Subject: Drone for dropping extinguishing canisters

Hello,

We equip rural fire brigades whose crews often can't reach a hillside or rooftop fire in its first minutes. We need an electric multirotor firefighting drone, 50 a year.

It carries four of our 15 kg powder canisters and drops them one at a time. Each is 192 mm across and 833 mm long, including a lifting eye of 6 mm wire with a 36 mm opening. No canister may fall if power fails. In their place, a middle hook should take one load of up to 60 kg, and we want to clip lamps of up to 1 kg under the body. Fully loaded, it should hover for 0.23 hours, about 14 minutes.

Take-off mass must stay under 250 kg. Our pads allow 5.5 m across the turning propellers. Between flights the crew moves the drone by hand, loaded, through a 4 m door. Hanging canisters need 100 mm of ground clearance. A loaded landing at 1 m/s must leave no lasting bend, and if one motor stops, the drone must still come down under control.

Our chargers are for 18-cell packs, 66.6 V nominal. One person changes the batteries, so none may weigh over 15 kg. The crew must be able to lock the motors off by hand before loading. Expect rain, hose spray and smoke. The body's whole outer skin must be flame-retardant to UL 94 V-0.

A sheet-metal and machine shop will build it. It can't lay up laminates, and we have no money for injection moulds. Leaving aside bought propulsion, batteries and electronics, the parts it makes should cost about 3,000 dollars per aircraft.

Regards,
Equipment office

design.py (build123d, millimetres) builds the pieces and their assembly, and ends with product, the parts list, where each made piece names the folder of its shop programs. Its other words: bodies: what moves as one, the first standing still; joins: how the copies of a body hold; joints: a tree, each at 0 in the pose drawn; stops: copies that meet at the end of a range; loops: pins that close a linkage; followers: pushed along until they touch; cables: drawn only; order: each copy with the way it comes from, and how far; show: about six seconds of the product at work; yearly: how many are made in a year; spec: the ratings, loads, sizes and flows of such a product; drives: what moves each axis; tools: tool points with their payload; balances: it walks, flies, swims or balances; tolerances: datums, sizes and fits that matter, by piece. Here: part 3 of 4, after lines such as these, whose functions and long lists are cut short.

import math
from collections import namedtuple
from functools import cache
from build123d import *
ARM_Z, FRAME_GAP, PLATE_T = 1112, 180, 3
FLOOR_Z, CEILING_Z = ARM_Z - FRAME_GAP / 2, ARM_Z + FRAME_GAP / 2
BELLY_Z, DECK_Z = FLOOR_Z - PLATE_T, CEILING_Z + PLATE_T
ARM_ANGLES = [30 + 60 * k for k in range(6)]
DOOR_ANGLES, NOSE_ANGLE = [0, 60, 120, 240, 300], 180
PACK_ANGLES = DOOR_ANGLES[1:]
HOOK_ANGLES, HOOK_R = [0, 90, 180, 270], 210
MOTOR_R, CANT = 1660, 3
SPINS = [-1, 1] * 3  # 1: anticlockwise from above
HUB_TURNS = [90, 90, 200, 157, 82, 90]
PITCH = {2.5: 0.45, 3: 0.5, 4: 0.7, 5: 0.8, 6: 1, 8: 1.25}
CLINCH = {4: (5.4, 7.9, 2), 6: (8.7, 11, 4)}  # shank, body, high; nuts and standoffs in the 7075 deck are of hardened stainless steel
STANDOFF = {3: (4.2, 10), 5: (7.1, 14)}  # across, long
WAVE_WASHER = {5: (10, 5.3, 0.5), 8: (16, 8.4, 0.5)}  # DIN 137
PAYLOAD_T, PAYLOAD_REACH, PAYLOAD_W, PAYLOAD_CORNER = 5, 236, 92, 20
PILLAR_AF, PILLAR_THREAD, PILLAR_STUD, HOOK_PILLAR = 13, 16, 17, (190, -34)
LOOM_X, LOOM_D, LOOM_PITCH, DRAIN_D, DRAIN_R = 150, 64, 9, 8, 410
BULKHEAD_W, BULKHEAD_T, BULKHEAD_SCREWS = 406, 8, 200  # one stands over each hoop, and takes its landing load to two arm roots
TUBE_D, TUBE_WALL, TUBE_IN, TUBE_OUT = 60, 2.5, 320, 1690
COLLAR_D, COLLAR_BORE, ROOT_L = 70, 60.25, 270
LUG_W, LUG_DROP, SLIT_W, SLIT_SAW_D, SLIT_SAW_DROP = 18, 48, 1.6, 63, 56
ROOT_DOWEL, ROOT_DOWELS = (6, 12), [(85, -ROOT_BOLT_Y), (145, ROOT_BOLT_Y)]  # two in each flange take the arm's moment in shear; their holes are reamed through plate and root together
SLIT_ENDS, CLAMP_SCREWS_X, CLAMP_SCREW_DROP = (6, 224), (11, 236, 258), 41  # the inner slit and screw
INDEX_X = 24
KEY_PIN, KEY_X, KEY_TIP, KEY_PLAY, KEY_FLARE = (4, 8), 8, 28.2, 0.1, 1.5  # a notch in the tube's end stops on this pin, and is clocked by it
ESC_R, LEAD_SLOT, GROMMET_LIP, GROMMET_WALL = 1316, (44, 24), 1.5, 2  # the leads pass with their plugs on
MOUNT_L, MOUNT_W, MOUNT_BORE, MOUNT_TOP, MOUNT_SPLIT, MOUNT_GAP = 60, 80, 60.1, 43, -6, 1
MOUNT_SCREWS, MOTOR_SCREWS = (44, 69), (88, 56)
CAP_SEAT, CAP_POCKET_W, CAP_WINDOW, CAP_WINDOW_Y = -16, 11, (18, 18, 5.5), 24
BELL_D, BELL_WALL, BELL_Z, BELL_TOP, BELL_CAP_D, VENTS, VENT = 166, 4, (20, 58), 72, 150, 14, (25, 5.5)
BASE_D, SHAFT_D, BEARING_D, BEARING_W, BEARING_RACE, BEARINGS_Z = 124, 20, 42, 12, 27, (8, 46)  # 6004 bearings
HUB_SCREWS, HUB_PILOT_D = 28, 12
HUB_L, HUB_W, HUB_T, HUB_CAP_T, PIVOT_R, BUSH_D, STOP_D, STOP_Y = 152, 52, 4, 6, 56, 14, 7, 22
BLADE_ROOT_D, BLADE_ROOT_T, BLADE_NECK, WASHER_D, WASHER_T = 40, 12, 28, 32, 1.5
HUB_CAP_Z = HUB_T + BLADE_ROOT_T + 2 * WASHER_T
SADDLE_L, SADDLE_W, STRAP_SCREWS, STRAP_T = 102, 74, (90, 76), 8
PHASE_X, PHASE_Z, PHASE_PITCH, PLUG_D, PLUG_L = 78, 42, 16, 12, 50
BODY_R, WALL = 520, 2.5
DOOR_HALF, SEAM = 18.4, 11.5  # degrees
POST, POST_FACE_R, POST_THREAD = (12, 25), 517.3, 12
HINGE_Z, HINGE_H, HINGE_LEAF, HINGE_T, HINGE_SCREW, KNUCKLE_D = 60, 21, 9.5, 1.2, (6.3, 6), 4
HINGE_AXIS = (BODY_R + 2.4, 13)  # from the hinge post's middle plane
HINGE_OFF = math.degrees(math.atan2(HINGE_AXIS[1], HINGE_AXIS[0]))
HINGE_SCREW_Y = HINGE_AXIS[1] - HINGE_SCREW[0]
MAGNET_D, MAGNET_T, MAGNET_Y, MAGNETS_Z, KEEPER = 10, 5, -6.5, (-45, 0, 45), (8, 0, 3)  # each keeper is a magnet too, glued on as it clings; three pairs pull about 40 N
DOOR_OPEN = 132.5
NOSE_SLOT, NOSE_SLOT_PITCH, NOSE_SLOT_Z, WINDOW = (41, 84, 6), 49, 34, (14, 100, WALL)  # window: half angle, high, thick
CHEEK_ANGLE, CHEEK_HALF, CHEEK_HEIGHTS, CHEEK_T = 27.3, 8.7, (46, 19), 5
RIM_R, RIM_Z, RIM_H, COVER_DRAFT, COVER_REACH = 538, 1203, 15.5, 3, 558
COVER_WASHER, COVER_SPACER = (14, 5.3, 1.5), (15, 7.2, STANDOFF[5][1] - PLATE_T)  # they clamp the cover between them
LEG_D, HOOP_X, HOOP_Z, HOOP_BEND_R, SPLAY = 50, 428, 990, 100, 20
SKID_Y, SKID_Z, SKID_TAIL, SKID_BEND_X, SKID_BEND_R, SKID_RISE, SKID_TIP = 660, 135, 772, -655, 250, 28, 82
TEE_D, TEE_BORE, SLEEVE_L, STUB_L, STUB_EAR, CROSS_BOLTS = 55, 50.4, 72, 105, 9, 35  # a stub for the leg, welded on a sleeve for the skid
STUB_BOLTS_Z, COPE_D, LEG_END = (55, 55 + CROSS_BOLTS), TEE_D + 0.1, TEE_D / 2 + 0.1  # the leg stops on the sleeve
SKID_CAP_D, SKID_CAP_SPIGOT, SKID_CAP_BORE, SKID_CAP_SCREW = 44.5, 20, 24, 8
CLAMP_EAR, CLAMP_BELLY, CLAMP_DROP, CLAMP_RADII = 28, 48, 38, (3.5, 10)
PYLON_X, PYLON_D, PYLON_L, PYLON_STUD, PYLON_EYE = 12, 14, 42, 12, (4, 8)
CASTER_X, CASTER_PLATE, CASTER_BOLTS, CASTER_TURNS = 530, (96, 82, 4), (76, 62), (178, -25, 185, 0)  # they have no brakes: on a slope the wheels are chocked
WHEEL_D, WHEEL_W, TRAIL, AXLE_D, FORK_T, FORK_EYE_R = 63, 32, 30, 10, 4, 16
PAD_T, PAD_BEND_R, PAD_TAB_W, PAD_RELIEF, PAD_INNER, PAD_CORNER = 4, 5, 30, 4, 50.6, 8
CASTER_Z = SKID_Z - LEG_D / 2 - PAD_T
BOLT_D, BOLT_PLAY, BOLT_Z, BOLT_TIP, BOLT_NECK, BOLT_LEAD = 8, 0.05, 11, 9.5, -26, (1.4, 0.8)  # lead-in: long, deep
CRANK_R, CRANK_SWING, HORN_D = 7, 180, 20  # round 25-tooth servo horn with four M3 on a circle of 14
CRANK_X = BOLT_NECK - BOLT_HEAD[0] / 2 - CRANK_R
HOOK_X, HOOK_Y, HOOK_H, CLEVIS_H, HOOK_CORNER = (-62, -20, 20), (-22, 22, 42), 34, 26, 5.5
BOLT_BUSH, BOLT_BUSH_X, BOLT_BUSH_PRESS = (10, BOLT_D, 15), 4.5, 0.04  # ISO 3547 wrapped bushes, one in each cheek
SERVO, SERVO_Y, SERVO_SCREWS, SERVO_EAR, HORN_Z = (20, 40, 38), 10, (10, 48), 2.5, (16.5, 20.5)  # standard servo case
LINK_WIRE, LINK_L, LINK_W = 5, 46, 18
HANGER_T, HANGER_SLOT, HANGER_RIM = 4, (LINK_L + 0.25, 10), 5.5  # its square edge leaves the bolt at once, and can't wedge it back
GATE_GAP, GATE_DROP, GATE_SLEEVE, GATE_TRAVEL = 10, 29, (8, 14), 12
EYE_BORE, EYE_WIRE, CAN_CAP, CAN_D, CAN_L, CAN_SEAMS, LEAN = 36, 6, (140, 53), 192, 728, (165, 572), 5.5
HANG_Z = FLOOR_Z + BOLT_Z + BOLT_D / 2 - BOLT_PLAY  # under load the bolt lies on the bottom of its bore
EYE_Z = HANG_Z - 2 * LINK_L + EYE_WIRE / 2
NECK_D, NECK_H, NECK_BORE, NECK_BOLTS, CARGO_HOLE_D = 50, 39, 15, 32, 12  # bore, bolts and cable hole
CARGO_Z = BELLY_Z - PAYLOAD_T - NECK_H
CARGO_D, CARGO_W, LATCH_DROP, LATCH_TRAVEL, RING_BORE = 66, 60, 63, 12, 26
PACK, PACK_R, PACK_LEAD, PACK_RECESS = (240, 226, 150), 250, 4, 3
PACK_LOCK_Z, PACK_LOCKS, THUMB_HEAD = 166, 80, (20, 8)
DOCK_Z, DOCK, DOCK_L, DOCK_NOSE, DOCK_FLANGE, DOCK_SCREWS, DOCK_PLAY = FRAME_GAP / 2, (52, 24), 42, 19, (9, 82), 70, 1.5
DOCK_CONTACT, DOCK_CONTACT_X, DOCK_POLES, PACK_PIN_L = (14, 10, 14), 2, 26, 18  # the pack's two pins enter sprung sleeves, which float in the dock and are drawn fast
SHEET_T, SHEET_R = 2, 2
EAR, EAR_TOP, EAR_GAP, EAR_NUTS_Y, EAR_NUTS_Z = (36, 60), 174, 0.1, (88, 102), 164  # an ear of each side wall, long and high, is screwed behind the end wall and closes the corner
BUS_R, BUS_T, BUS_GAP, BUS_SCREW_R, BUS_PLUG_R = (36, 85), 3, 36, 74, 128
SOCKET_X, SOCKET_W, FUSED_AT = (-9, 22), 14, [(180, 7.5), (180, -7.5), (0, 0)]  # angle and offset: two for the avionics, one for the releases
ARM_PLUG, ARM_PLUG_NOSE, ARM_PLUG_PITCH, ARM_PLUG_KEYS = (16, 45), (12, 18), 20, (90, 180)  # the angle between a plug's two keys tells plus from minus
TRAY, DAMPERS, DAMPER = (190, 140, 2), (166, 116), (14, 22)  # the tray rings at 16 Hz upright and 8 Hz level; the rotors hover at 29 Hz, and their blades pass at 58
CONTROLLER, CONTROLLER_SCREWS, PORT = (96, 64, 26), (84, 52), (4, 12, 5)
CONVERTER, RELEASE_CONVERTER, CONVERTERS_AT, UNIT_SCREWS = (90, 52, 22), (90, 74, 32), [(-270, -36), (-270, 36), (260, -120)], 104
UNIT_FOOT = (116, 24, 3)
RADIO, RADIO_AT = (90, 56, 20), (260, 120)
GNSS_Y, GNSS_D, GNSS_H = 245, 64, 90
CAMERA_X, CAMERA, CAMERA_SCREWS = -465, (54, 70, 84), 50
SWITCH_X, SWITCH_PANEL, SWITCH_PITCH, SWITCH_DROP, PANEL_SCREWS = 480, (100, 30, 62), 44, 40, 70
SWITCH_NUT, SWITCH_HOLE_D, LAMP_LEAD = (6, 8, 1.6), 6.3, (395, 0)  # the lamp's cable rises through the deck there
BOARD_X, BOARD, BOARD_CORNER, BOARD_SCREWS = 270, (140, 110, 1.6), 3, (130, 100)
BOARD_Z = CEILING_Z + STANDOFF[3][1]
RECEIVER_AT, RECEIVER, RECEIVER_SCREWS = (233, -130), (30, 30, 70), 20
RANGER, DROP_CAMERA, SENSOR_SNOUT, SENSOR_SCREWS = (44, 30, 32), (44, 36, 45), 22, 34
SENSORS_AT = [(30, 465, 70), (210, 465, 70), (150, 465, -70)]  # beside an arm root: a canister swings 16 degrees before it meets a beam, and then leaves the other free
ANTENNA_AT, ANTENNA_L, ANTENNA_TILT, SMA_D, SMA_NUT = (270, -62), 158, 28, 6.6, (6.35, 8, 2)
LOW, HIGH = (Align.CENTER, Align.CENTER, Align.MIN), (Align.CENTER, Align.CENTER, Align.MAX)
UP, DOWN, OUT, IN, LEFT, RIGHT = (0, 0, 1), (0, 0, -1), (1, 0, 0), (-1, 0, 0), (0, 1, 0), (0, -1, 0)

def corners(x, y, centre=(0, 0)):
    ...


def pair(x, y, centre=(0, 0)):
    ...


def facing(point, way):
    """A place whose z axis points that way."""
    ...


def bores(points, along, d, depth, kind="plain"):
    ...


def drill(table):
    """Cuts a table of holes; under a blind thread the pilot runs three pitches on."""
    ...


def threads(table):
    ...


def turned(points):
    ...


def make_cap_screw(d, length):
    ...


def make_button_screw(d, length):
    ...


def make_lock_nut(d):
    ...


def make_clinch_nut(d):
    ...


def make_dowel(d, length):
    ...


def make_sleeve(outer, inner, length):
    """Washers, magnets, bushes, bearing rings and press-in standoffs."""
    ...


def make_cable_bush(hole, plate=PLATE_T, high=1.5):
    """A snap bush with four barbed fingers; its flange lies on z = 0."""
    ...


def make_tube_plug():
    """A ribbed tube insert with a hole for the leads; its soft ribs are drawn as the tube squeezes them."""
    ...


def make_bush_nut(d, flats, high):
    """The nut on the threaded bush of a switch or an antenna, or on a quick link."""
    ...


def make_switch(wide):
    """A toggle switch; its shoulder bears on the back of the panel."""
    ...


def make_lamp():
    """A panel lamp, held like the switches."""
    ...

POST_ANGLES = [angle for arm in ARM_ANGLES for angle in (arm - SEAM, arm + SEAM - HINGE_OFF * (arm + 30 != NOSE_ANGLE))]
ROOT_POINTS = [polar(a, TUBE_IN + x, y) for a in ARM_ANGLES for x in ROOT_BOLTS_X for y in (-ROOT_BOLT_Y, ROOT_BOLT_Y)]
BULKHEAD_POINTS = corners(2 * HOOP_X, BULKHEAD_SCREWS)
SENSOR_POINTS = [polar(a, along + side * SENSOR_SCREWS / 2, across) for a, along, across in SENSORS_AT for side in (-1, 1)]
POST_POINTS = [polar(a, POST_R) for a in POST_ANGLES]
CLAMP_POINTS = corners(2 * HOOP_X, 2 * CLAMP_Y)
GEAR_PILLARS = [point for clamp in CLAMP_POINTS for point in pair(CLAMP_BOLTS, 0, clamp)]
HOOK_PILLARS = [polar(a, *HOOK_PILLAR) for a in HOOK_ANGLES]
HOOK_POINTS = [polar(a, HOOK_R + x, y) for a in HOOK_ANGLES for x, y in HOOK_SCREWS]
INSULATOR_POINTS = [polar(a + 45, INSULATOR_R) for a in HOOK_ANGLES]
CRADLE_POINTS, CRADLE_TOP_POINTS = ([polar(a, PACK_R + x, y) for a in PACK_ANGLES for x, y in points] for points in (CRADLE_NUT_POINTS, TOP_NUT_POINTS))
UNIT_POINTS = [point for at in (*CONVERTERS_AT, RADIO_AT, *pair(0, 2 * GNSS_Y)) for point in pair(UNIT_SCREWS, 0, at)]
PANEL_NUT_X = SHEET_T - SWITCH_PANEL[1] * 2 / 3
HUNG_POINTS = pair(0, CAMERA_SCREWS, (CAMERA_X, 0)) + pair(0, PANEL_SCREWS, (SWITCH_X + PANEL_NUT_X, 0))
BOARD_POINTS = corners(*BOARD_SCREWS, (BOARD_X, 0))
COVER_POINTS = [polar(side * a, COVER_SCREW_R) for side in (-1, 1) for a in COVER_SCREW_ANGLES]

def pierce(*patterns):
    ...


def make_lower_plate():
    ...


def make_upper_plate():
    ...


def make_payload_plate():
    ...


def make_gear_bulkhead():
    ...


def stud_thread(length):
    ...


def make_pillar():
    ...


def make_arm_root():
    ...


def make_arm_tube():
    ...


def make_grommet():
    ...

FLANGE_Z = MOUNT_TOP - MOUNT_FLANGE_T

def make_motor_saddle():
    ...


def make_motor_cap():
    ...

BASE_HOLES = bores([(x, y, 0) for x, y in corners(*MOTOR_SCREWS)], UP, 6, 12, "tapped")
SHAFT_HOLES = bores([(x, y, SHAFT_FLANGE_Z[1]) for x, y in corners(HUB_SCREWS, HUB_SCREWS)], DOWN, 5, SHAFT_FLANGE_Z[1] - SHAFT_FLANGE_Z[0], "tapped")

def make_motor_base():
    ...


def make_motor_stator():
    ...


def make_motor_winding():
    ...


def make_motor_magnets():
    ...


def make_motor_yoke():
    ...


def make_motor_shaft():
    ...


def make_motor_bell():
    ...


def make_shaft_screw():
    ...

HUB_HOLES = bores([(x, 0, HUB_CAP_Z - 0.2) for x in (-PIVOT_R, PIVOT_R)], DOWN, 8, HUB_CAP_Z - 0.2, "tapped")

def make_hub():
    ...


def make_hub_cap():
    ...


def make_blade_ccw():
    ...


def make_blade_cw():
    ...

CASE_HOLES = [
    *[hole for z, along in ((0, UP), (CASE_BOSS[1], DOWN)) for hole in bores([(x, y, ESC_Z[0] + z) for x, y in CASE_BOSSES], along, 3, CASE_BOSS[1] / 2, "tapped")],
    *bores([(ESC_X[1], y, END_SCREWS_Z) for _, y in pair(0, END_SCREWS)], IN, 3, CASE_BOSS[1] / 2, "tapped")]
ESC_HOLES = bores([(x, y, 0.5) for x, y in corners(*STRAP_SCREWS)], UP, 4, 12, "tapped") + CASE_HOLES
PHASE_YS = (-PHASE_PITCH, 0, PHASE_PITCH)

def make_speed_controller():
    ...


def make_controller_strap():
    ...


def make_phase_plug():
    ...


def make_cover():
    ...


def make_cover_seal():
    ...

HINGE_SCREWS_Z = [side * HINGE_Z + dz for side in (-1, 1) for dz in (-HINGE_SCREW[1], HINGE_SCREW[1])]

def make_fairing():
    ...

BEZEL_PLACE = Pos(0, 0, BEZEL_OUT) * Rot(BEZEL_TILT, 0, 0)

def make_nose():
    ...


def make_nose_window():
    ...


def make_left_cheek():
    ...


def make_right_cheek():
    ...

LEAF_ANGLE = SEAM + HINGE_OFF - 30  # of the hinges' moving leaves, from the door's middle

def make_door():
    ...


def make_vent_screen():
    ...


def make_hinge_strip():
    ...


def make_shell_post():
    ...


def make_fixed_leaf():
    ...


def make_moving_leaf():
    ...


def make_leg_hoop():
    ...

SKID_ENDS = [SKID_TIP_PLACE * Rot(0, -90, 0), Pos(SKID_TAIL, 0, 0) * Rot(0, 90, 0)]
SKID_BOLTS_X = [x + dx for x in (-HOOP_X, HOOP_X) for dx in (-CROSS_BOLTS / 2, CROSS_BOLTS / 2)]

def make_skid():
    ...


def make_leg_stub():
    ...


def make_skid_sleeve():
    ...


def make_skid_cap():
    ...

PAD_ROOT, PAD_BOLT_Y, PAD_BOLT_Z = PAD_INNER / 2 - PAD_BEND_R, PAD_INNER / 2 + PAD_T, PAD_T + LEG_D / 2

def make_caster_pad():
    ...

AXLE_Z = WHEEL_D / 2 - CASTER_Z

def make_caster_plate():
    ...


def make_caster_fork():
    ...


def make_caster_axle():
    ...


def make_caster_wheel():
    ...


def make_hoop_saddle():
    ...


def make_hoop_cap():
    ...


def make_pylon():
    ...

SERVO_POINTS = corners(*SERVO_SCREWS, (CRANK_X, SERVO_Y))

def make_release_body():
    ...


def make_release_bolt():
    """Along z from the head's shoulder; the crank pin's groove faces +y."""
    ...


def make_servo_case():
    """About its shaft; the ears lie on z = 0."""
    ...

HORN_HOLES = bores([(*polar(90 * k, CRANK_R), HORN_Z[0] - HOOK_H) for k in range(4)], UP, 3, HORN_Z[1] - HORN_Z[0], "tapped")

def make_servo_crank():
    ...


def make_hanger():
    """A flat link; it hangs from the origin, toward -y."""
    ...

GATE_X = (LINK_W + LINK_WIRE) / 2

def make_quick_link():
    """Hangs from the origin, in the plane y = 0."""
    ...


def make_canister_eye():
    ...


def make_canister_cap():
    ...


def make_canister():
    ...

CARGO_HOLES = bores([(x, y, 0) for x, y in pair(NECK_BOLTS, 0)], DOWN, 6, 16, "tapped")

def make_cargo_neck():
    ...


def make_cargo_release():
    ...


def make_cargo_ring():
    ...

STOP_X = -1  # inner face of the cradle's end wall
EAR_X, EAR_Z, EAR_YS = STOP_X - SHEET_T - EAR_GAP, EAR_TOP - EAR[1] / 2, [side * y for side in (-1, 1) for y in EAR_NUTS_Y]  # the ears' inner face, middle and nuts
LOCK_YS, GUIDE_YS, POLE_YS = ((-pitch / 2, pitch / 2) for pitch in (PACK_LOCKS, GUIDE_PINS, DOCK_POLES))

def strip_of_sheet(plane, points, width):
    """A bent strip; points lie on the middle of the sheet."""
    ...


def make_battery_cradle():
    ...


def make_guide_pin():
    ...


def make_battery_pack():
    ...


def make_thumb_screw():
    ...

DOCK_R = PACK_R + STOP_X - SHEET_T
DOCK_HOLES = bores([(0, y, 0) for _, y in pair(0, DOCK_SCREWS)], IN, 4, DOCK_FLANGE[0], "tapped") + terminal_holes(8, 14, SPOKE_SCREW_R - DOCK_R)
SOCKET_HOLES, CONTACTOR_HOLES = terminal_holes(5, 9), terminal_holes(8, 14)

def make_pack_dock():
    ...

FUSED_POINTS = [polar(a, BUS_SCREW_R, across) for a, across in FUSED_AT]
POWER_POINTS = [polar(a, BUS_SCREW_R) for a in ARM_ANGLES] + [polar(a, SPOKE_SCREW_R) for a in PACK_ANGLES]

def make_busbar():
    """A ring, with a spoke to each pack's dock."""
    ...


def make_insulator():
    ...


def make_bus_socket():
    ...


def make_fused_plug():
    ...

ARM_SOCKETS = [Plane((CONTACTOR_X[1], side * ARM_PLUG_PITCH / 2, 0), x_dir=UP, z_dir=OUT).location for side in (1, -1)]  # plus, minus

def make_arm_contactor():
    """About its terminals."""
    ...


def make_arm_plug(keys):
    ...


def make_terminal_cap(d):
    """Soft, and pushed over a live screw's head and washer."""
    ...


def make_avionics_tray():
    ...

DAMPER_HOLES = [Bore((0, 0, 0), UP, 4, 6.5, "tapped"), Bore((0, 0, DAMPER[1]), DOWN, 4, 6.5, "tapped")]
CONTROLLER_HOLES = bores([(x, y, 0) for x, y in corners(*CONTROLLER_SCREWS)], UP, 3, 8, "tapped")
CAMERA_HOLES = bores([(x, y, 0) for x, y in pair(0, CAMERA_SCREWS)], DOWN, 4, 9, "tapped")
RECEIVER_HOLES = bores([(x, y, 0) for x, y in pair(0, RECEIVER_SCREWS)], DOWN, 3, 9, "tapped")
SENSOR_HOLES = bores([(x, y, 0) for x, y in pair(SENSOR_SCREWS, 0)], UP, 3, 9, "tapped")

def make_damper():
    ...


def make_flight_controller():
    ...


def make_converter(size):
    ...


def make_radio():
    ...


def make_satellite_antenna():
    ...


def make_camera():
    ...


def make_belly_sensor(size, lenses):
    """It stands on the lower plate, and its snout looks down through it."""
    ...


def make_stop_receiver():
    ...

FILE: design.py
def make_radio_antenna():
    with BuildPart() as antenna:
        turned([(0, -14), (5, -14), (5, 0), (SMA_NUT[0] / 2, 0), (SMA_NUT[0] / 2, PLATE_T + 8), (0, PLATE_T + 8)])
        with Locations(Pos(0, 0, -10) * Rot(0, 180 - ANTENNA_TILT, 0)):
            Cylinder(2.2, ANTENNA_L, align=LOW)
            with Locations((0, 0, ANTENNA_L)):
                Cylinder(3, 34, align=HIGH)
            with Locations((0, 0, ANTENNA_L - 10)):
                Cylinder(4, 24, align=HIGH)
    return antenna.part


def make_switch_panel():
    wide, flange, drop = SWITCH_PANEL
    t = SHEET_T / 2
    with BuildPart() as panel:
        strip_of_sheet(Plane.XZ, [(-flange, -t), (-t, -t), (-t, -drop)], wide)
        drill(bores([(PANEL_NUT_X, y, 0) for _, y in pair(0, PANEL_SCREWS)], DOWN, CLINCH[4][0], SHEET_T))
        drill(bores([(0, y, -SWITCH_DROP) for _, y in pair(0, SWITCH_PITCH) + [(0, 0)]], IN, SWITCH_HOLE_D, SHEET_T))
    return panel.part

def make_interface_board():
    with BuildPart() as board:
        with BuildSketch():
            RectangleRounded(*BOARD[:2], BOARD_CORNER)
            pierce((3.2, corners(*BOARD_SCREWS)))
        extrude(amount=BOARD[2])
    return board.part


# ================================================================ Places
FLIP = Rot(180, 0, 0)
ARMS = [Pos(0, 0, ARM_Z) * Rot(0, 0, a) for a in ARM_ANGLES]
ROOTS = [arm * Pos(TUBE_IN, 0, 0) for arm in ARMS]
ESCS = [arm * Pos(ESC_R, 0, 0) for arm in ARMS]
CANTED = [arm * Pos(MOTOR_R, 0, 0) * Rot(spin * CANT, 0, 0) for arm, spin in zip(ARMS, SPINS)]
MOUNTS = [place * Rot(0, 0, 180 * (spin > 0)) for place, spin in zip(CANTED, SPINS)]
MOTORS = [place * Pos(0, 0, MOUNT_TOP) for place in CANTED]
BELLS = [motor * Rot(0, 0, turn) for motor, turn in zip(MOTORS, HUB_TURNS)]
HUBS = [bell * Pos(0, 0, BELL_TOP) for bell in BELLS]
PIVOTS = [hub * Pos(x, 0, 0) for hub in HUBS for x in (PIVOT_R, -PIVOT_R)]
BLADES = [pivot * Pos(0, 0, HUB_T + WASHER_T + BLADE_ROOT_T / 2) * Rot(0, 0, 90) for pivot in PIVOTS]
PANEL = Plane((BODY_R, 0, 0), x_dir=LEFT, z_dir=OUT).location
NOSE = Pos(0, 0, ARM_Z) * Rot(0, 0, NOSE_ANGLE) * PANEL
DOORS = [Pos(0, 0, ARM_Z) * Rot(0, 0, a) for a in DOOR_ANGLES]
POSTS = [Pos(0, 0, ARM_Z) * Rot(0, 0, a) * Pos(POST_FACE_R, 0, 0) for a in POST_ANGLES]
FIXED_SIDES = [door * Rot(0, 0, LEAF_ANGLE - 2 * HINGE_OFF) for door in DOORS]
MOVING_SIDES = [door * Rot(0, 0, LEAF_ANGLE) for door in DOORS]
CATCHES = [door * Rot(0, 0, 30 - SEAM) * facing((POST_FACE_R + 0.05, MAGNET_Y, z), IN) for door in DOORS for z in MAGNETS_Z]
SKIDS = [Pos(0, y, SKID_Z) for y in (-SKID_Y, SKID_Y)]
STUBS = [skid * Pos(x, 0, 0) * Rot(lean, 0, 0) for skid, lean in zip(SKIDS, (-SPLAY, SPLAY)) for x in (-HOOP_X, HOOP_X)]
CASTERS = [Pos(x, y, CASTER_Z) for y in (-SKID_Y, SKID_Y) for x in (-CASTER_X, CASTER_X)]
FORKS = [caster * Rot(0, 0, turn) for caster, turn in zip(CASTERS, CASTER_TURNS)]
AXLES = [fork * facing((TRAIL, 0, AXLE_Z), LEFT) for fork in FORKS]
CLAMPS = [Pos(x, y, HOOP_Z) * Rot(0, 0, 180 * (x < 0)) * Rot(90, 0, 0) for x, y in CLAMP_POINTS]
LEG_BOLTS = [stub * facing((0, 0, z), IN) for stub in STUBS for z in STUB_BOLTS_Z]
SKID_BOLTS, PAD_BOLTS = ([skid * facing((x, 0, 0), way) for skid, way in zip(SKIDS, (RIGHT, LEFT)) for x in xs] for xs in (SKID_BOLTS_X, (-CASTER_X, CASTER_X)))
HOOKS = [Rot(0, 0, a) * Pos(HOOK_R, 0, FLOOR_Z) for a in HOOK_ANGLES]
SERVOS = [hook * Pos(CRANK_X, 0, HOOK_H) for hook in HOOKS]
QUICK_LINKS = [hook * Pos(0, 0, HANG_Z - LINK_L - FLOOR_Z) for hook in HOOKS]
CANS = [hook * Pos(0, 0, EYE_Z - FLOOR_Z) * Rot(0, LEAN, 0) for hook in HOOKS]
PACKS = [Rot(0, 0, a) * Pos(PACK_R, 0, FLOOR_Z) for a in PACK_ANGLES]
DOCKS = [Rot(0, 0, a) * Pos(DOCK_R, 0, ARM_Z) for a in PACK_ANGLES]
CONTACTORS = [arm * Pos(BUS_SCREW_R, 0, 0) for arm in ARMS]
SOCKETS = [Rot(0, 0, a) * Pos(BUS_SCREW_R, across, ARM_Z) for a, across in FUSED_AT]
BUS_Z = (ARM_Z - BUS_GAP / 2 - BUS_T, ARM_Z + BUS_GAP / 2)
TRAY_Z = DECK_Z + DAMPER[1]
CONTROLLER_PLACE = Pos(0, 0, TRAY_Z + TRAY[2])
SENSORS = [Rot(0, 0, a) * Pos(along, across, FLOOR_Z) for a, along, across in SENSORS_AT]
SWITCHES = [facing((SWITCH_X - SHEET_T, y, CEILING_Z - SWITCH_DROP), OUT) for _, y in pair(0, SWITCH_PITCH) + [(0, 0)]]  # the last is the lamp's


def above(points, z):
    """Screws whose heads look up."""
    return [Pos(x, y, z) for x, y in points]


def below(points, z):
    return [Pos(x, y, z) * FLIP for x, y in points]


TERMINALS = below(FUSED_POINTS, BUS_Z[0]) + above(FUSED_POINTS, BUS_Z[1] + BUS_T) + above(INSULATOR_POINTS, BUS_Z[0] + BUS_T)
POWER_TERMINALS = below(POWER_POINTS, BUS_Z[0]) + above(POWER_POINTS, BUS_Z[1] + BUS_T)
EAR_NUTS, EAR_SCREWS = ([pack * facing((x, y, EAR_NUTS_Z), way) for pack in PACKS for y in EAR_YS] for x, way in ((EAR_X - SHEET_T, IN), (STOP_X, OUT)))


def placed(piece, places, each=(Location(),)):
    """A copy at each of the inner places, for every one of the outer ones."""
    return [Part(piece.wrapped.Moved((place * inner).wrapped)) for place in places for inner in each]


if __name__ == "__main__":
    HERE, cap, button = [Location()], make_cap_screw, make_button_screw
    assembly = Compound(children=[
        *placed(make_lower_plate(), [Pos(0, 0, BELLY_Z)]),  # Lower plate
        *placed(make_upper_plate(), [Pos(0, 0, CEILING_Z)]),  # Upper plate
        *placed(make_payload_plate(), [Pos(0, 0, BELLY_Z - PAYLOAD_T)]),  # Payload plate
        *placed(make_pillar(), below(HOOK_PILLARS + GEAR_PILLARS, FLOOR_Z)),  # Pillar
        *placed(make_lock_nut(6), below(HOOK_PILLARS, BELLY_Z - PAYLOAD_T)),  # Payload nut
        *placed(button(6, 16), above(HOOK_PILLARS + GEAR_PILLARS, DECK_Z)),  # Pillar screw
        *placed(make_cable_bush(LOOM_D), above(pair(2 * LOOM_X, 0), DECK_Z)),  # Loom bush
        *placed(make_cable_bush(CARGO_HOLE_D, PAYLOAD_T, PLATE_T + 1), [Pos(0, 0, BELLY_Z)]),  # Cargo bush
        *placed(make_cable_bush(DRAIN_D), above([RECEIVER_AT], FLOOR_Z)),  # Receiver bush
        *placed(make_cable_bush(DRAIN_D), above([LAMP_LEAD], DECK_Z)),  # Lamp bush
        *placed(make_gear_bulkhead(), [Plane((x - BULKHEAD_T / 2, 0, ARM_Z), x_dir=LEFT, z_dir=OUT).location for x in (-HOOP_X, HOOP_X)]),  # Gear bulkhead
        *placed(button(4, 12), below(BULKHEAD_POINTS, BELLY_Z) + above(BULKHEAD_POINTS, DECK_Z)),  # Bulkhead screw
        *placed(make_arm_root(), ROOTS),  # Arm root
        *placed(make_dowel(*ROOT_DOWEL), ROOTS, above(ROOT_DOWELS, BELLY_Z - ARM_Z) + below(ROOT_DOWELS, DECK_Z - ARM_Z)),  # Root dowel
        *placed(make_dowel(*KEY_PIN), ROOTS, [Pos(KEY_X, 0, KEY_TIP)]),  # Key pin
        *placed(button(6, 12), below(ROOT_POINTS, BELLY_Z) + above(ROOT_POINTS, DECK_Z)),  # Root screw
        *placed(cap(5, 18), ROOTS, [facing((x, -LUG_W / 2, -CLAMP_SCREW_DROP), RIGHT) for x in CLAMP_SCREWS_X]),  # Collar screw
        *placed(button(5, 8), ROOTS, [facing((INDEX_X, -COLLAR_D / 2, 0), RIGHT)]),  # Index screw
        *placed(make_arm_tube(), ROOTS),  # Arm tube
        *placed(make_tube_plug(), ROOTS, [facing((0, 0, 0), IN)]),  # Tube bush
        *placed(make_grommet(), ESCS),  # Grommet
        *placed(make_motor_saddle(), MOUNTS),  # Motor saddle
        *placed(make_motor_cap(), MOUNTS),  # Motor cap
        *placed(cap(5, 20), MOUNTS, below(corners(*MOUNT_SCREWS), CAP_SEAT)),  # Mount screw
        *placed(button(4, 12), MOUNTS, [facing((0, -MOUNT_W / 2, 0), RIGHT)]),  # Cant screw
        *placed(cap(6, 16), MOUNTS, below(corners(*MOTOR_SCREWS), FLANGE_Z)),  # Motor screw
        *placed(make_motor_base(), MOTORS),  # Motor base
        *placed(make_motor_stator(), MOTORS),  # Motor stator
        *placed(make_motor_winding(), MOTORS),  # Motor winding
        *placed(make_sleeve(BEARING_D, BEARING_RACE + 0.1, BEARING_W), MOTORS, [Pos(0, 0, z) for z in BEARINGS_Z]),  # Bearing outer ring
        *placed(make_sleeve(BEARING_RACE, SHAFT_D, BEARING_W), MOTORS, [Pos(0, 0, z) for z in BEARINGS_Z]),  # Bearing inner ring
        *placed(make_motor_bell(), BELLS),  # Motor bell
        *placed(make_motor_yoke(), BELLS),  # Motor yoke
        *placed(make_motor_magnets(), BELLS),  # Motor magnets
        *placed(make_motor_shaft(), BELLS),  # Motor shaft
        *placed(make_shaft_screw(), BELLS),  # Shaft screw
        *placed(make_hub(), HUBS),  # Propeller hub
        *placed(cap(5, 16), HUBS, above(corners(HUB_SCREWS, HUB_SCREWS), HUB_T)),  # Hub screw
        *placed(make_sleeve(WASHER_D, BUSH_D + 0.2, WASHER_T), PIVOTS, [Pos(0, 0, HUB_T), Pos(0, 0, HUB_CAP_Z - WASHER_T)]),  # Blade washer
        *placed(make_blade_cw(), [blade for k, blade in enumerate(BLADES) if SPINS[k // 2] < 0]),  # Clockwise blade
        *placed(make_blade_ccw(), [blade for k, blade in enumerate(BLADES) if SPINS[k // 2] > 0]),  # Anticlockwise blade
        *placed(make_hub_cap(), HUBS, [Pos(0, 0, HUB_CAP_Z)]),  # Hub cap
        *placed(cap(8, 20), PIVOTS, [Pos(0, 0, HUB_CAP_Z + HUB_CAP_T)]),  # Blade bolt
        *placed(make_speed_controller(), ESCS),  # Speed controller
        *placed(cap(3, 5), ESCS, [facing(hole.at, hole.along) * FLIP for hole in CASE_HOLES]),  # Case screw
        *placed(make_controller_strap(), ESCS),  # Controller strap
        *placed(cap(4, 16), ESCS, below(corners(*STRAP_SCREWS), -STRAP_T)),  # Strap screw
        *placed(make_phase_plug(), ESCS, [facing((PHASE_X, PHASE_YS[0], PHASE_Z), OUT)]),  # Orange phase plug
        *placed(make_phase_plug(), ESCS, [facing((PHASE_X, PHASE_YS[1], PHASE_Z), OUT)]),  # Black phase plug
        *placed(make_phase_plug(), ESCS, [facing((PHASE_X, PHASE_YS[2], PHASE_Z), OUT)]),  # Blue phase plug
        *placed(make_cover(), [Pos(0, 0, RIM_Z)]),  # Cover
        *placed(make_cover_seal(), [Pos(0, 0, DECK_Z)]),  # Cover seal
        *placed(make_sleeve(STANDOFF[5][0], 5, STANDOFF[5][1]), above(COVER_POINTS, CEILING_Z)),  # Cover standoff
        *placed(make_sleeve(*COVER_SPACER), above(COVER_POINTS, DECK_Z)),  # Cover spacer
        *placed(make_sleeve(*COVER_WASHER), above(COVER_POINTS, RIM_Z + RIM_H)),  # Cover washer
        *placed(button(5, 12), above(COVER_POINTS, RIM_Z + RIM_H + COVER_WASHER[2])),  # Cover screw
        *placed(make_fairing(), ARMS, [PANEL]),  # Fairing
        *placed(make_shell_post(), POSTS),  # Shell post
        *placed(cap(5, 12), below(POST_POINTS, BELLY_Z) + above(POST_POINTS, DECK_Z)),  # Post screw
        *placed(make_nose(), [NOSE]),  # Nose
        *placed(make_nose_window(), [NOSE * BEZEL_PLACE * PANEL.inverse() * Pos(0, 0, NOSE_SLOT_Z)]),  # Nose window
        *placed(make_left_cheek(), [Pos(0, 0, BELLY_Z) * Rot(0, 0, NOSE_ANGLE + CHEEK_ANGLE)]),  # Left cheek
        *placed(make_right_cheek(), [Pos(0, 0, BELLY_Z) * Rot(0, 0, NOSE_ANGLE - CHEEK_ANGLE)]),  # Right cheek
        *placed(make_door(), DOORS),  # Door
        *placed(make_vent_screen(), DOORS),  # Vent screen
        *placed(make_hinge_strip(), MOVING_SIDES, [Pos(POST_FACE_R, -HINGE_SCREW_Y, 0)]),  # Hinge strip
        *placed(make_fixed_leaf(), FIXED_SIDES, [Pos(*HINGE_AXIS, z) for z in (-HINGE_Z, HINGE_Z)]),  # Fixed leaf
        *placed(make_moving_leaf(), MOVING_SIDES, [Pos(HINGE_AXIS[0], -HINGE_AXIS[1], z) for z in (-HINGE_Z, HINGE_Z)]),  # Moving leaf
        *placed(button(2.5, 10), FIXED_SIDES, [facing((BODY_R + HINGE_T, HINGE_SCREW_Y, z), OUT) for z in HINGE_SCREWS_Z]),  # Hinge screw
        *placed(button(2.5, 8), MOVING_SIDES, [facing((BODY_R + HINGE_T, -HINGE_SCREW_Y, z), OUT) for z in HINGE_SCREWS_Z]),  # Door screw
        *placed(make_sleeve(*KEEPER), CATCHES),  # Door keeper
        *placed(make_sleeve(MAGNET_D, 0, MAGNET_T), CATCHES, [Pos(0, 0, KEEPER[2] + 0.02)]),  # Door magnet
        *placed(make_leg_hoop(), above(pair(2 * HOOP_X, 0), HOOP_Z)),  # Leg hoop
        *placed(make_skid(), SKIDS),  # Skid
        *placed(make_leg_stub(), STUBS),  # Leg stub
        *placed(make_skid_sleeve(), SKIDS, [Plane((x, 0, 0), x_dir=LEFT, z_dir=OUT).location for x in (-HOOP_X, HOOP_X)]),  # Skid sleeve
        *placed(cap(5, 65), LEG_BOLTS + SKID_BOLTS, [Pos(0, 0, TEE_D / 2)]),  # Cross bolt
        *placed(make_lock_nut(5), LEG_BOLTS + SKID_BOLTS, below([(0, 0)], -TEE_D / 2)),  # Cross nut
        *placed(make_skid_cap(), SKIDS, SKID_ENDS),  # Skid cap
        *placed(button(4, 12), SKIDS, [end * facing((0, side * LEG_D / 2, -SKID_CAP_SCREW), (0, side, 0)) for end in SKID_ENDS for side in (-1, 1)]),  # Skid cap screw
        *placed(make_caster_pad(), CASTERS),  # Caster pad
        *placed(cap(6, 70), PAD_BOLTS, [Pos(0, 0, PAD_BOLT_Y)]),  # Pad bolt
        *placed(make_lock_nut(6), PAD_BOLTS, below([(0, 0)], -PAD_BOLT_Y)),  # Pad nut
        *placed(make_caster_plate(), CASTERS),  # Caster plate
        *placed(make_caster_fork(), FORKS),  # Caster fork
        *placed(make_caster_axle(), AXLES),  # Caster axle
        *placed(make_caster_wheel(), AXLES),  # Caster wheel
        *placed(cap(6, 18), CASTERS, above(corners(*CASTER_BOLTS), PAD_T)),  # Caster bolt
        *placed(make_lock_nut(6), CASTERS, below(corners(*CASTER_BOLTS), -CASTER_PLATE[2])),  # Caster nut
        *placed(make_hoop_saddle(), CLAMPS),  # Hoop saddle
        *placed(make_hoop_cap(), CLAMPS),  # Hoop cap
        *placed(cap(6, 40), below(GEAR_PILLARS, HOOP_Z - CLAMP_EAR)),  # Hoop bolt
        *placed(make_pylon(), CLAMPS, [facing((PYLON_X, -CLAMP_DROP, 0), LEFT)]),  # Pylon
        *placed(make_release_body(), HOOKS),  # Release body
        *placed(make_sleeve(BOLT_BUSH[0] + BOLT_BUSH_PRESS, *BOLT_BUSH[1:]), HOOKS, [facing((side * BOLT_BUSH_X, 0, BOLT_Z), (side, 0, 0)) for side in (-1, 1)]),  # Bolt bush
        *placed(button(5, 16), below(HOOK_POINTS, BELLY_Z - PAYLOAD_T)),  # Release screw
        *placed(make_release_bolt(), HOOKS, [Plane((BOLT_NECK, 0, BOLT_Z), x_dir=LEFT, z_dir=OUT).location]),  # Release bolt
        *placed(make_servo_case(), SERVOS),  # Servo case
        *placed(make_servo_crank(), SERVOS),  # Servo crank
        *placed(cap(3, 5), HOOKS, below([(CRANK_X + CRANK_R, 0)], HORN_Z[0])),  # Crank pin
        *placed(button(3, 8), HOOKS, above(SERVO_POINTS, HOOK_H + SERVO_EAR)),  # Servo screw
        *placed(make_hanger(), HOOKS, [Plane((-HANGER_T / 2, 0, HANG_Z - FLOOR_Z), x_dir=LEFT, z_dir=OUT).location]),  # Hanger
        *placed(make_quick_link(), QUICK_LINKS),  # Quick link
        *placed(make_bush_nut(LINK_WIRE, *GATE_SLEEVE), QUICK_LINKS, [Pos(GATE_X, 0, -GATE_DROP - GATE_SLEEVE[1] / 2)]),  # Link gate
        *placed(make_canister_eye(), CANS),  # Canister eye
        *placed(make_canister_cap(), CANS),  # Canister cap
        *placed(make_canister(), CANS),  # Canister
        *placed(make_cargo_neck(), [Pos(0, 0, CARGO_Z)]),  # Cargo neck
        *placed(make_cargo_release(), [Pos(0, 0, CARGO_Z)]),  # Cargo release
        *placed(make_sleeve(BOLT_D - BOLT_PLAY, 0, 24), [facing((0, 8, CARGO_Z - LATCH_DROP), RIGHT)]),  # Cargo latch
        *placed(make_cargo_ring(), [facing((0, 0, CARGO_Z - LATCH_DROP + (BOLT_D - RING_BORE) / 2 - BOLT_PLAY), LEFT)]),  # Cargo ring
        *placed(cap(6, 60), above(pair(NECK_BOLTS, 0), FLOOR_Z)),  # Cargo screw
        *placed(make_battery_cradle(), PACKS),  # Battery cradle
        *placed(make_clinch_nut(4), above(CRADLE_POINTS, FLOOR_Z + SHEET_T) + below(CRADLE_TOP_POINTS, CEILING_Z - SHEET_T) + EAR_NUTS),  # Cradle nut
        *placed(button(4, 8), below(CRADLE_POINTS, BELLY_Z) + above(CRADLE_TOP_POINTS, DECK_Z) + EAR_SCREWS),  # Cradle screw
        *placed(make_clinch_nut(6), PACKS, [facing((PACK[0] - SHEET_T, y, PACK_LOCK_Z), IN) for y in LOCK_YS]),  # Pack lock nut
        *placed(make_thumb_screw(), PACKS, [facing((PACK[0] + 4, y, PACK_LOCK_Z), OUT) for y in LOCK_YS]),  # Pack lock screw
        *placed(make_guide_pin(), PACKS, [facing((STOP_X, y, DOCK_Z), OUT) for y in GUIDE_YS]),  # Guide pin
        *placed(button(5, 12), PACKS, [facing((STOP_X - SHEET_T, y, DOCK_Z), IN) for y in GUIDE_YS]),  # Guide screw
        *placed(make_pack_dock(), DOCKS),  # Pack dock
        *placed(make_sleeve(*DOCK_CONTACT), DOCKS, [facing((DOCK_CONTACT_X, y, 0), OUT) for y in POLE_YS]),  # Dock contact
        *placed(button(4, 10), DOCKS, [facing((SHEET_T, y, 0), OUT) for _, y in pair(0, DOCK_SCREWS)]),  # Dock screw
        *placed(make_battery_pack(), PACKS),  # Battery pack
        *placed(make_insulator(), above(INSULATOR_POINTS, FLOOR_Z)),  # Insulator
        *placed(button(5, 20), below(INSULATOR_POINTS, BELLY_Z - PAYLOAD_T)),  # Insulator foot screw
        *placed(button(5, 14), TERMINALS[6:], [Pos(0, 0, WAVE_WASHER[5][2])]),  # Insulator top screw
        *placed(make_busbar(), [Pos(0, 0, z) for z in BUS_Z]),  # Busbar
        *placed(make_bus_socket(), SOCKETS),  # Bus socket
        *placed(make_fused_plug(), SOCKETS),  # Fused plug
        *placed(button(5, 10), TERMINALS[:6], [Pos(0, 0, WAVE_WASHER[5][2])]),  # Bus screw
        *placed(make_sleeve(*WAVE_WASHER[5]), TERMINALS),  # Terminal washer
        *placed(make_terminal_cap(5), TERMINALS),  # Terminal cap
        *placed(make_arm_contactor(), CONTACTORS),  # Arm contactor
        *placed(make_arm_plug(ARM_PLUG_KEYS[0]), CONTACTORS, ARM_SOCKETS[:1]),  # Bus plug
        *placed(make_arm_plug(ARM_PLUG_KEYS[1]), CONTACTORS, ARM_SOCKETS[1:]),  # Return plug
        *placed(button(8, 16), POWER_TERMINALS, [Pos(0, 0, WAVE_WASHER[8][2])]),  # Power screw
        *placed(make_sleeve(*WAVE_WASHER[8]), POWER_TERMINALS),  # Power washer
        *placed(make_terminal_cap(8), POWER_TERMINALS),  # Power cap
        *placed(make_damper(), above(corners(*DAMPERS), DECK_Z)),  # Damper
        *placed(button(4, 8), below(corners(*DAMPERS), CEILING_Z) + above(corners(*DAMPERS), TRAY_Z + TRAY[2])),  # Damper screw
        *placed(make_avionics_tray(), [Pos(0, 0, TRAY_Z)]),  # Avionics tray
        *placed(make_flight_controller(), [CONTROLLER_PLACE]),  # Flight controller
        *placed(button(3, 8), below(corners(*CONTROLLER_SCREWS), TRAY_Z)),  # Controller screw
        *placed(make_converter(CONVERTER), above(CONVERTERS_AT[:2], DECK_Z)),  # Avionics converter
        *placed(make_converter(RELEASE_CONVERTER), above(CONVERTERS_AT[2:], DECK_Z)),  # Release converter
        *placed(make_radio(), above([RADIO_AT], DECK_Z)),  # Radio
        *placed(make_satellite_antenna(), above(pair(0, 2 * GNSS_Y), DECK_Z)),  # Satellite antenna
        *placed(make_clinch_nut(4), below(UNIT_POINTS, CEILING_Z)),  # Unit nut
        *placed(button(4, 10), above(UNIT_POINTS, DECK_Z + UNIT_FOOT[2]) + above(HUNG_POINTS, DECK_Z)),  # Unit screw
        *placed(make_camera(), [Pos(CAMERA_X, 0, CEILING_Z)]),  # Camera
        *placed(make_switch_panel(), [Pos(SWITCH_X, 0, CEILING_Z)]),  # Switch panel
        *placed(make_clinch_nut(4), below(HUNG_POINTS[2:], CEILING_Z - SHEET_T)),  # Panel nut
        *placed(make_switch(18), SWITCHES[:1]),  # Safety switch
        *placed(make_switch(8), SWITCHES[1:2]),  # Enable switch
        *placed(make_lamp(), SWITCHES[2:]),  # Safe lamp
        *placed(make_bush_nut(*SWITCH_NUT), SWITCHES, [Pos(0, 0, SHEET_T)]),  # Switch nut

        *placed(make_sleeve(STANDOFF[3][0], 3, STANDOFF[3][1]), above(BOARD_POINTS, CEILING_Z)),  # Board standoff
        *placed(make_interface_board(), [Pos(BOARD_X, 0, BOARD_Z)]),  # Interface board
        *placed(button(3, 8), above(BOARD_POINTS, BOARD_Z + BOARD[2])),  # Board screw
        *placed(make_belly_sensor(RANGER, 2), SENSORS[:2]),  # Rangefinder
        *placed(make_belly_sensor(DROP_CAMERA, 1), SENSORS[2:]),  # Drop camera
        *placed(button(3, 10), below(SENSOR_POINTS, BELLY_Z)),  # Sensor screw
        *placed(make_stop_receiver(), above([RECEIVER_AT], BELLY_Z)),  # Stop receiver
        *placed(button(3, 10), above(pair(0, RECEIVER_SCREWS, RECEIVER_AT), FLOOR_Z)),  # Receiver screw
        *placed(make_radio_antenna(), above([ANTENNA_AT], BELLY_Z)),  # Radio antenna
        *placed(make_bush_nut(*SMA_NUT), above([ANTENNA_AT], FLOOR_Z)),  # Antenna nut
    ])


# ================================================================ Product
def copies(name, k=0, n=1):
    """The names of the k-th set of n copies."""
    return [f"{name}-{k * n + i + 1}" for i in range(n)]


def one(name, k=0):
    return f"{name}-{k + 1}"


def point(place, *at):
    return [round(v, 4) for v in (place * Pos(*(at or (0, 0, 0)))).position]


def way(place, direction):
    return [round(v, 6) for v in (place * Pos(*direction)).position - place.position]


def made(name, material, finish, **more):
    return {name: {"folder": name.lower().replace(" ", "_"), "material": material, "finish": finish, **more}}


def bought(name, sold_as, finish, material, grams, holes=(), **more):
    return {name: {"bought": sold_as, "finish": finish, "material": material, "grams": grams, **({"threads": threads(holes)} if holes else {}), **more}}


def bush_thread(male, d, length):
    return [{"male": male, "d": d, "pitch": 0.75, "from": [0, 0, 0], "to": [0, 0, length]}]


def blade_name(k):
    return one("Anticlockwise blade" if SPINS[k // 2] > 0 else "Clockwise blade", k // 4 * 2 + k % 2)


ALU, HARD_ALU, SHEET_ALU, STAINLESS = "aluminium 6061-T6", "aluminium 7075-T6", "aluminium 5052-H32", "stainless steel 304"
SHELL, TURNED_STAINLESS = "PC-ABS V0", "stainless steel 303"
RED, BLACK, DARK, BRIGHT, ANODISED = "#e3121a paint", "#1b1d23 paint", "#2c2d35 paint", "aluminium", "#1b1d23 anodised aluminium"
MOTOR, ESC = "brushless outrunner motor X15 with N42SH magnets, 45 rpm/V, 69 V, 4.6 kW rated, 13.5 kW peak", "speed controller X15, 18 cells, 120 A, 300 A peak, with arm clamp"
CANISTER, CASTER = "dry-powder extinguishing canister 15 kg", "heavy-duty swivel plate castor 63 mm, 200 kg rolling, 400 kg standing"
SERVO_NAME, CARGO, HINGE = "steel-geared brushless servo 7.4 V, 7.8 N m and 6 A stalled, with position feedback", "electric cargo release actuator 100 kg, 7.4 V, 6 A", "stainless butt hinge 21 x 19"
CONNECTOR, POWER_PLUG, QUICK_LINK = "keyed, latching two-pole connector 60 A", "keyed, latching single-pole plug 300 A for 25 mm2", "quick link 5 mm with screw gate, 280 kg"
DOCK_NAME = "blind-mate busbar connector 500 A with floating contacts and CAN pins"
STANDARD = {
    "Payload nut": "ISO7040 M6", "Pillar screw": "ISO7380 M6x16", "Root screw": "ISO7380 M6x12", "Collar screw": "ISO4762 M5x18", "Index screw": "ISO7380 M5x8",
    "Mount screw": "ISO4762 M5x20", "Cant screw": "ISO7380 M4x12", "Motor screw": "ISO4762 M6x16", "Hub screw": "ISO4762 M5x16", "Blade bolt": "ISO4762 M8x20",
    "Strap screw": "ISO4762 M4x16", "Cover standoff": "STANDOFF M5x14", "Cover screw": "ISO7380 M5x12", "Post screw": "ISO4762 M5x12", "Hinge screw": "ISO7380 M2.5x10",
    "Door screw": "ISO7380 M2.5x8", "Door magnet": "MAGNET 10x5", "Door keeper": "MAGNET 8x3", "Cross bolt": "ISO4762 M5x65", "Cross nut": "ISO7040 M5",
    "Skid cap screw": "ISO7380 M4x12", "Caster bolt": "ISO4762 M6x18", "Caster nut": "ISO7040 M6", "Hoop bolt": "ISO4762 M6x40", "Release screw": "ISO7380 M5x16",
    "Crank pin": "ISO4762 M3x5", "Servo screw": "ISO7380 M3x8", "Cargo screw": "ISO4762 M6x60", "Cradle nut": "CLINCH M4", "Cradle screw": "ISO7380 M4x8",
    "Pack lock nut": "CLINCH M6", "Guide screw": "ISO7380 M5x12", "Dock screw": "ISO7380 M4x10", "Insulator foot screw": "ISO7380 M5x20",
    "Insulator top screw": "ISO7380 M5x14", "Bus screw": "ISO7380 M5x10", "Terminal washer": "DIN137 M5", "Damper screw": "ISO7380 M4x8", "Controller screw": "ISO7380 M3x8", "Unit screw": "ISO7380 M4x10",
    "Panel nut": "CLINCH M4", "Unit nut": "CLINCH M4", "Board standoff": "STANDOFF M3x10", "Board screw": "ISO7380 M3x8",
    "Sensor screw": "ISO7380 M3x10", "Receiver screw": "ISO7380 M3x10", "Bulkhead screw": "ISO7380 M4x12", "Root dowel": "ISO2338 6x12", "Key pin": "ISO2338 4x8",
    "Case screw": "ISO4762 M3x5", "Pad bolt": "ISO4762 M6x70", "Pad nut": "ISO7040 M6", "Power screw": "ISO7380 M8x16", "Power washer": "DIN137 M8"}
PIECES = {
    **made("Lower plate", HARD_ALU, ANODISED), **made("Upper plate", HARD_ALU, ANODISED), **made("Payload plate", HARD_ALU, ANODISED), **made("Pillar", HARD_ALU, "#b3121c anodised aluminium", threads=stud_thread(PILLAR_STUD)),
    **made("Gear bulkhead", ALU, ANODISED), **made("Arm root", ALU, ANODISED), **made("Arm tube", ALU, "#2c2d35 anodised aluminium"), **made("Motor saddle", ALU, BRIGHT), **made("Motor cap", ALU, BRIGHT),
    **made("Cover", SHELL, RED), **made("Fairing", SHELL, RED), **made("Nose", SHELL, RED), **made("Left cheek", SHELL, RED), **made("Right cheek", SHELL, RED),
    **made("Door", SHELL, RED), **made("Nose window", SHELL, "#2a080c paint"), **made("Shell post", ALU, ANODISED), **made("Hinge strip", ALU, ANODISED),
    **made("Leg hoop", ALU, BLACK), **made("Skid", ALU, BLACK), **made("Leg stub", ALU, BLACK), **made("Caster pad", SHEET_ALU, BLACK),
    **made("Skid sleeve", ALU, BLACK), **made("Skid cap", "PA6", "black plastic"),
    **made("Hoop saddle", ALU, ANODISED), **made("Hoop cap", ALU, ANODISED), **made("Pylon", HARD_ALU, ANODISED, threads=stud_thread(PYLON_STUD)),
    **made("Release body", ALU, ANODISED), **made("Release bolt", TURNED_STAINLESS, "stainless steel"), **made("Cargo neck", ALU, ANODISED),
    **made("Hanger", STAINLESS, "stainless steel"), **made("Guide pin", TURNED_STAINLESS, "stainless steel"),
    **made("Battery cradle", SHEET_ALU, BRIGHT), **made("Busbar", "copper", "#d8781e paint"), **made("Insulator", "phenolic laminate", "#6b3d1e plastic"),
    **made("Avionics tray", SHEET_ALU, ANODISED), **made("Switch panel", SHEET_ALU, ANODISED), **made("Interface board", "FR4", "green plastic"),
    **bought("Motor base", MOTOR, BLACK, ALU, 600, BASE_HOLES), **bought("Motor stator", MOTOR, "steel", "electrical steel M270-35A", 1050),
    **bought("Motor winding", MOTOR, "copper", "copper", 720), **bought("Motor magnets", MOTOR, "nickel", "steel", 330), **bought("Motor bell", MOTOR, "#3a3b45 paint", ALU, 300),
    **bought("Motor yoke", MOTOR, "steel", "mild steel S235", 300), **bought("Motor shaft", MOTOR, "steel", "alloy steel 42CrMo4", 230, SHAFT_HOLES),
    **bought("Bearing outer ring", MOTOR, "steel", "bearing steel 100Cr6", 45), **bought("Bearing inner ring", MOTOR, "steel", "bearing steel 100Cr6", 24),
    **bought("Shaft screw", MOTOR, "steel", "steel", 25),
    **bought("Propeller hub", "folding propeller hub for 63 in blades", DARK, HARD_ALU, 94, HUB_HOLES), **bought("Hub cap", "top plate of the folding propeller hub", DARK, HARD_ALU, 98),
    **bought("Blade washer", "nylon friction washer 14 x 32 x 1.5", "black plastic", "PA6", 1),
    **bought("Clockwise blade", "carbon propeller blade 63 x 24 in, clockwise", "#232a36 plastic", "carbon fibre", 400),
    **bought("Anticlockwise blade", "carbon propeller blade 63 x 24 in, anticlockwise", "#232a36 plastic", "carbon fibre", 400),
    **bought("Speed controller", ESC, DARK, ALU, 850, ESC_HOLES), **bought("Controller strap", "arm strap 60 mm of the speed controller", DARK, ALU, 100),
    **bought("Orange phase plug", "bullet plug 6 mm, orange", "#e8762a plastic", "PA6", 10), **bought("Black phase plug", "bullet plug 6 mm, black", "black plastic", "PA6", 10),
    **bought("Blue phase plug", "bullet plug 6 mm, blue", "#1f4fa0 plastic", "PA6", 10), **bought("Grommet", "oval rubber grommet for a slot of 44 x 24", "black rubber", "rubber EPDM", 2),
    **{piece: part for name, size, grams in (("Loom", 64, 2), ("Cargo", 12, 0.4), ("Receiver", 8, 0.2), ("Lamp", 8, 0.2))
       for piece, part in bought(f"{name} bush", f"nylon snap bush {size}", "black plastic", "PA6", grams).items()},
    **bought("Tube bush", "ribbed cable insert for a bore of 55", "black plastic", "LDPE", 7),
    **bought("Cover seal", "self-adhesive EPDM foam edge seal", "black foam", "foam", 18), **bought("Vent screen", "black stainless wire mesh 0.5", "#0c0506 paint", STAINLESS, 25),
    **bought("Cover spacer", "round spacer 15 x 7.2 x 11", BRIGHT, ALU, 4), **bought("Cover washer", "stainless sealing washer M5 x 14 with bonded EPDM face", "stainless steel", STAINLESS, 1.2),
    **bought("Fixed leaf", HINGE, "stainless steel", STAINLESS, 3), **bought("Moving leaf", HINGE, "stainless steel", STAINLESS, 2),
    **bought("Caster plate", CASTER, "blackened steel", "steel", 330), **bought("Caster fork", CASTER, BLACK, "steel", 250),
    **bought("Caster axle", CASTER, "zinc steel", "steel", 36), **bought("Caster wheel", CASTER, "#26282c plastic", "PA6", 100),
    **bought("Bolt bush", "PTFE-lined wrapped bush 8 x 10 x 15", "bronze", "phosphor bronze", 3.3),
    **bought("Servo case", SERVO_NAME, "black plastic", ALU, 82), **bought("Servo crank", SERVO_NAME, BRIGHT, ALU, 4, HORN_HOLES),
    **bought("Quick link", QUICK_LINK, "steel", "steel", 18),
    **bought("Link gate", QUICK_LINK, "steel", "steel", 4), **bought("Canister eye", CANISTER, "#8e0f24 paint", "steel", 55),
    **bought("Canister cap", CANISTER, "#171a26 plastic", "HDPE", 400), **bought("Canister", CANISTER, "#c20a30 plastic", "HDPE", 14500),
    **bought("Cargo release", CARGO, "#8e0f24 paint", ALU, 480, CARGO_HOLES), **bought("Cargo latch", CARGO, "steel", "steel", 10),
    **bought("Cargo ring", "welded load ring 5 x 26", "#4f8fb8 paint", "steel", 15),
    **bought("Battery pack", "cased lithium battery pack 66.6 V 35 Ah, 450 A peak, with power button, precharge, protection, thermistor and 400 A fuse", "dark grey plastic", "PC-ABS V0", 13000),
    **bought("Pack lock screw", "captive knurled thumb screw M6 x 12", "stainless steel", STAINLESS, 24, threads=[{"male": True, "d": 6, "pitch": PITCH[6], "from": [0, 0, 0], "to": [0, 0, -12]}]),
    **bought("Pack dock", DOCK_NAME, "yellow plastic", "PA6-GF30 V0", 150, DOCK_HOLES), **bought("Dock contact", DOCK_NAME, "copper", "copper", 10),
    **bought("Arm contactor", "latching solid-state DC contactor 100 V 300 A with precharge, 225 A fuse, isolated ON and OFF inputs and an isolated output that conducts only while its load side is dead", "dark grey plastic", "PA6-GF30 V0", 260, CONTACTOR_HOLES),
    **bought("Bus plug", POWER_PLUG + ", red", "red plastic", "PA6-GF30 V0", 28), **bought("Return plug", POWER_PLUG + ", black", "black plastic", "PA6-GF30 V0", 28),
    **bought("Bus socket", CONNECTOR + ", socket", "black plastic", "PA6-GF30 V0", 24, SOCKET_HOLES),
    **bought("Fused plug", CONNECTOR + ", plug with a 15 A 80 V fuse in its hood", "yellow plastic", "PA6-GF30 V0", 20),
    **bought("Terminal cap", "soft insulating cap for M5 terminals", "black rubber", "silicone", 0.4), **bought("Power cap", "soft insulating cap for M8 terminals", "black rubber", "silicone", 0.8),
    **bought("Damper", "silicone gel mount 14 x 22 M4, 0.7 N/mm along and 0.2 N/mm across", "light blue rubber", "silicone", 6, DAMPER_HOLES),
    **bought("Flight controller", "flight controller 12 V 6 W with two supply inputs, six motor ports, three inertial units and two barometers", "#d8781e paint", ALU, 160, CONTROLLER_HOLES),
    **bought("Avionics converter", "fused DC converter 80 V to 12 V 5 A", BRIGHT, ALU, 140),
    **bought("Release converter", "fused DC converter 80 V to 7.4 V 40 A", BRIGHT, ALU, 340),
    **bought("Radio", "data and video radio 2.4 GHz 12 V 8 W", "dark grey paint", ALU, 120),
    **bought("Satellite antenna", "satellite receiver with compass 5 V 1 W", "white plastic", "ASA", 70),
    **bought("Camera", "sealed visible and thermal camera 12 V 6 W, IP67", "dark grey paint", ALU, 350, CAMERA_HOLES),
    **bought("Rangefinder", "sealed laser rangefinder 5 V 1 W, IP67", "black plastic", "ABS", 60, SENSOR_HOLES),
    **bought("Drop camera", "sealed wide-angle visible and thermal camera 12 V 3 W, IP67", "dark grey paint", ALU, 110, SENSOR_HOLES),
    **bought("Stop receiver", "two-channel radio emergency-stop receiver 868 MHz 5 V 0.5 W with start output", "black plastic", "ABS", 60, RECEIVER_HOLES),
    **bought("Radio antenna", "bulkhead whip antenna 2.4 GHz", "black plastic", "TPE", 12, threads=bush_thread(True, SMA_NUT[0], PLATE_T + 8)),
    **bought("Antenna nut", "SMA bulkhead nut", "brass", "brass", 0.4, threads=bush_thread(False, SMA_NUT[0], SMA_NUT[2])),
    **bought("Safety switch", "locking three-pole toggle switch with gold contacts, 28 V 0.4 A, red lever", "red plastic", "PA6", 5, threads=bush_thread(True, SWITCH_NUT[0], 8)),
    **bought("Enable switch", "locking toggle switch with gold contacts, 28 V 0.4 A, black lever", "black plastic", "PA6", 3, threads=bush_thread(True, SWITCH_NUT[0], 8)),
    **bought("Safe lamp", "sealed green panel lamp 5 V 20 mA", "green plastic", "PA6", 2, threads=bush_thread(True, SWITCH_NUT[0], 8)),
    **bought("Switch nut", "bush nut M6 x 0.75", "nickel", "brass", 0.35, threads=bush_thread(False, SWITCH_NUT[0], SWITCH_NUT[2])),
    **{name: {"bought": standard, **({} if standard.startswith(("CLINCH", "STANDOFF", "MAGNET", "ISO2338")) else {"finish": "stainless steel"})} for name, standard in STANDARD.items()}}

BODIES, JOINTS, JOINS, STOPS, LOOPS, FOLLOWERS, DRIVES = {"frame": []}, [], [], [], [], [], []


def joint(name, kind, on, place, axis, members, **more):
    BODIES[name] = members
    JOINTS.append({"name": name, "type": kind, "on": on, "moves": name, "at": point(place), "axis": way(place, axis), **more})


for k in range(6):
    rotor, tube = f"rotor {k + 1}", one("Arm tube", k)
    joint(rotor, "hinge", "frame", MOTORS[k], UP, [one(name, k) for name in ("Motor bell", "Motor yoke", "Motor magnets", "Motor shaft", "Shaft screw", "Propeller hub", "Hub cap")]
          + copies("Bearing inner ring", k, 2) + copies("Hub screw", k, 4) + copies("Blade washer", k, 4) + copies("Blade bolt", k, 2))
    DRIVES.append({"joint": rotor, "by": [one("Motor stator", k), one("Motor magnets", k)], "rated": 24, "peak": 48, "speed": 2500 * 6, "brake": False})
    for j, swing in ((2 * k, [-180, 0]), (2 * k + 1, [0, 180])):
        joint(f"blade {j + 1}", "hinge", rotor, BLADES[j], UP, [blade_name(j)], range=swing, holds_by=[one("Blade washer", 2 * j + 1), blade_name(j)])
        STOPS += [{"joint": f"blade {j + 1}", "at": end, "between": [blade_name(j), one("Propeller hub", k)]} for end in swing]
    JOINS += [[one(name, k), tube, "clamp"] for name in ("Arm root", "Motor saddle", "Motor cap", "Speed controller", "Controller strap")]
    JOINS += [[one("Grommet", k), tube, "snap"], [one("Tube bush", k), tube, "press"], *[[one("Fairing", k), post, "glue"] for post in copies("Shell post", k, 2)]]
    JOINS += [[pin, one("Arm root", k), "press"] for pin in copies("Root dowel", k, 4) + copies("Key pin", k)]
    JOINS += [[one(f"{colour} phase plug", k), one("Speed controller", k), "press"] for colour in ("Orange", "Black", "Blue")]  # sprung contacts
    JOINS += [[one(name, k), one("Arm contactor", k), "press"] for name in ("Bus plug", "Return plug")]  # sprung contacts and a latch

ARM_BEFORE = [(angle // 60 - 1) % 6 for angle in DOOR_ANGLES]  # the arm that carries each door's hinges
for k, arm in enumerate(ARM_BEFORE):
    door, catch_post = one("Door", k), one("Shell post", (2 * arm + 2) % 12)
    joint(f"door {k + 1}", "hinge", "frame", FIXED_SIDES[k] * Pos(*HINGE_AXIS), DOWN,
          [door, one("Vent screen", k), one("Hinge strip", k)] + copies("Moving leaf", k, 2) + copies("Door screw", k, 4) + copies("Door keeper", k, 3),
          range=[0, DOOR_OPEN], holds_by=[one("Door magnet", 3 * k), one("Door keeper", 3 * k)])
    STOPS += [{"joint": f"door {k + 1}", "at": 0, "between": [door, catch_post]}, {"joint": f"door {k + 1}", "at": DOOR_OPEN, "between": [door, one("Arm tube", arm)]}]
    JOINS += [[one("Vent screen", k), door, "glue"], *[[keeper, door, "glue"] for keeper in copies("Door keeper", k, 3)],
              *[[magnet, catch_post, "glue"] for magnet in copies("Door magnet", k, 3)]]
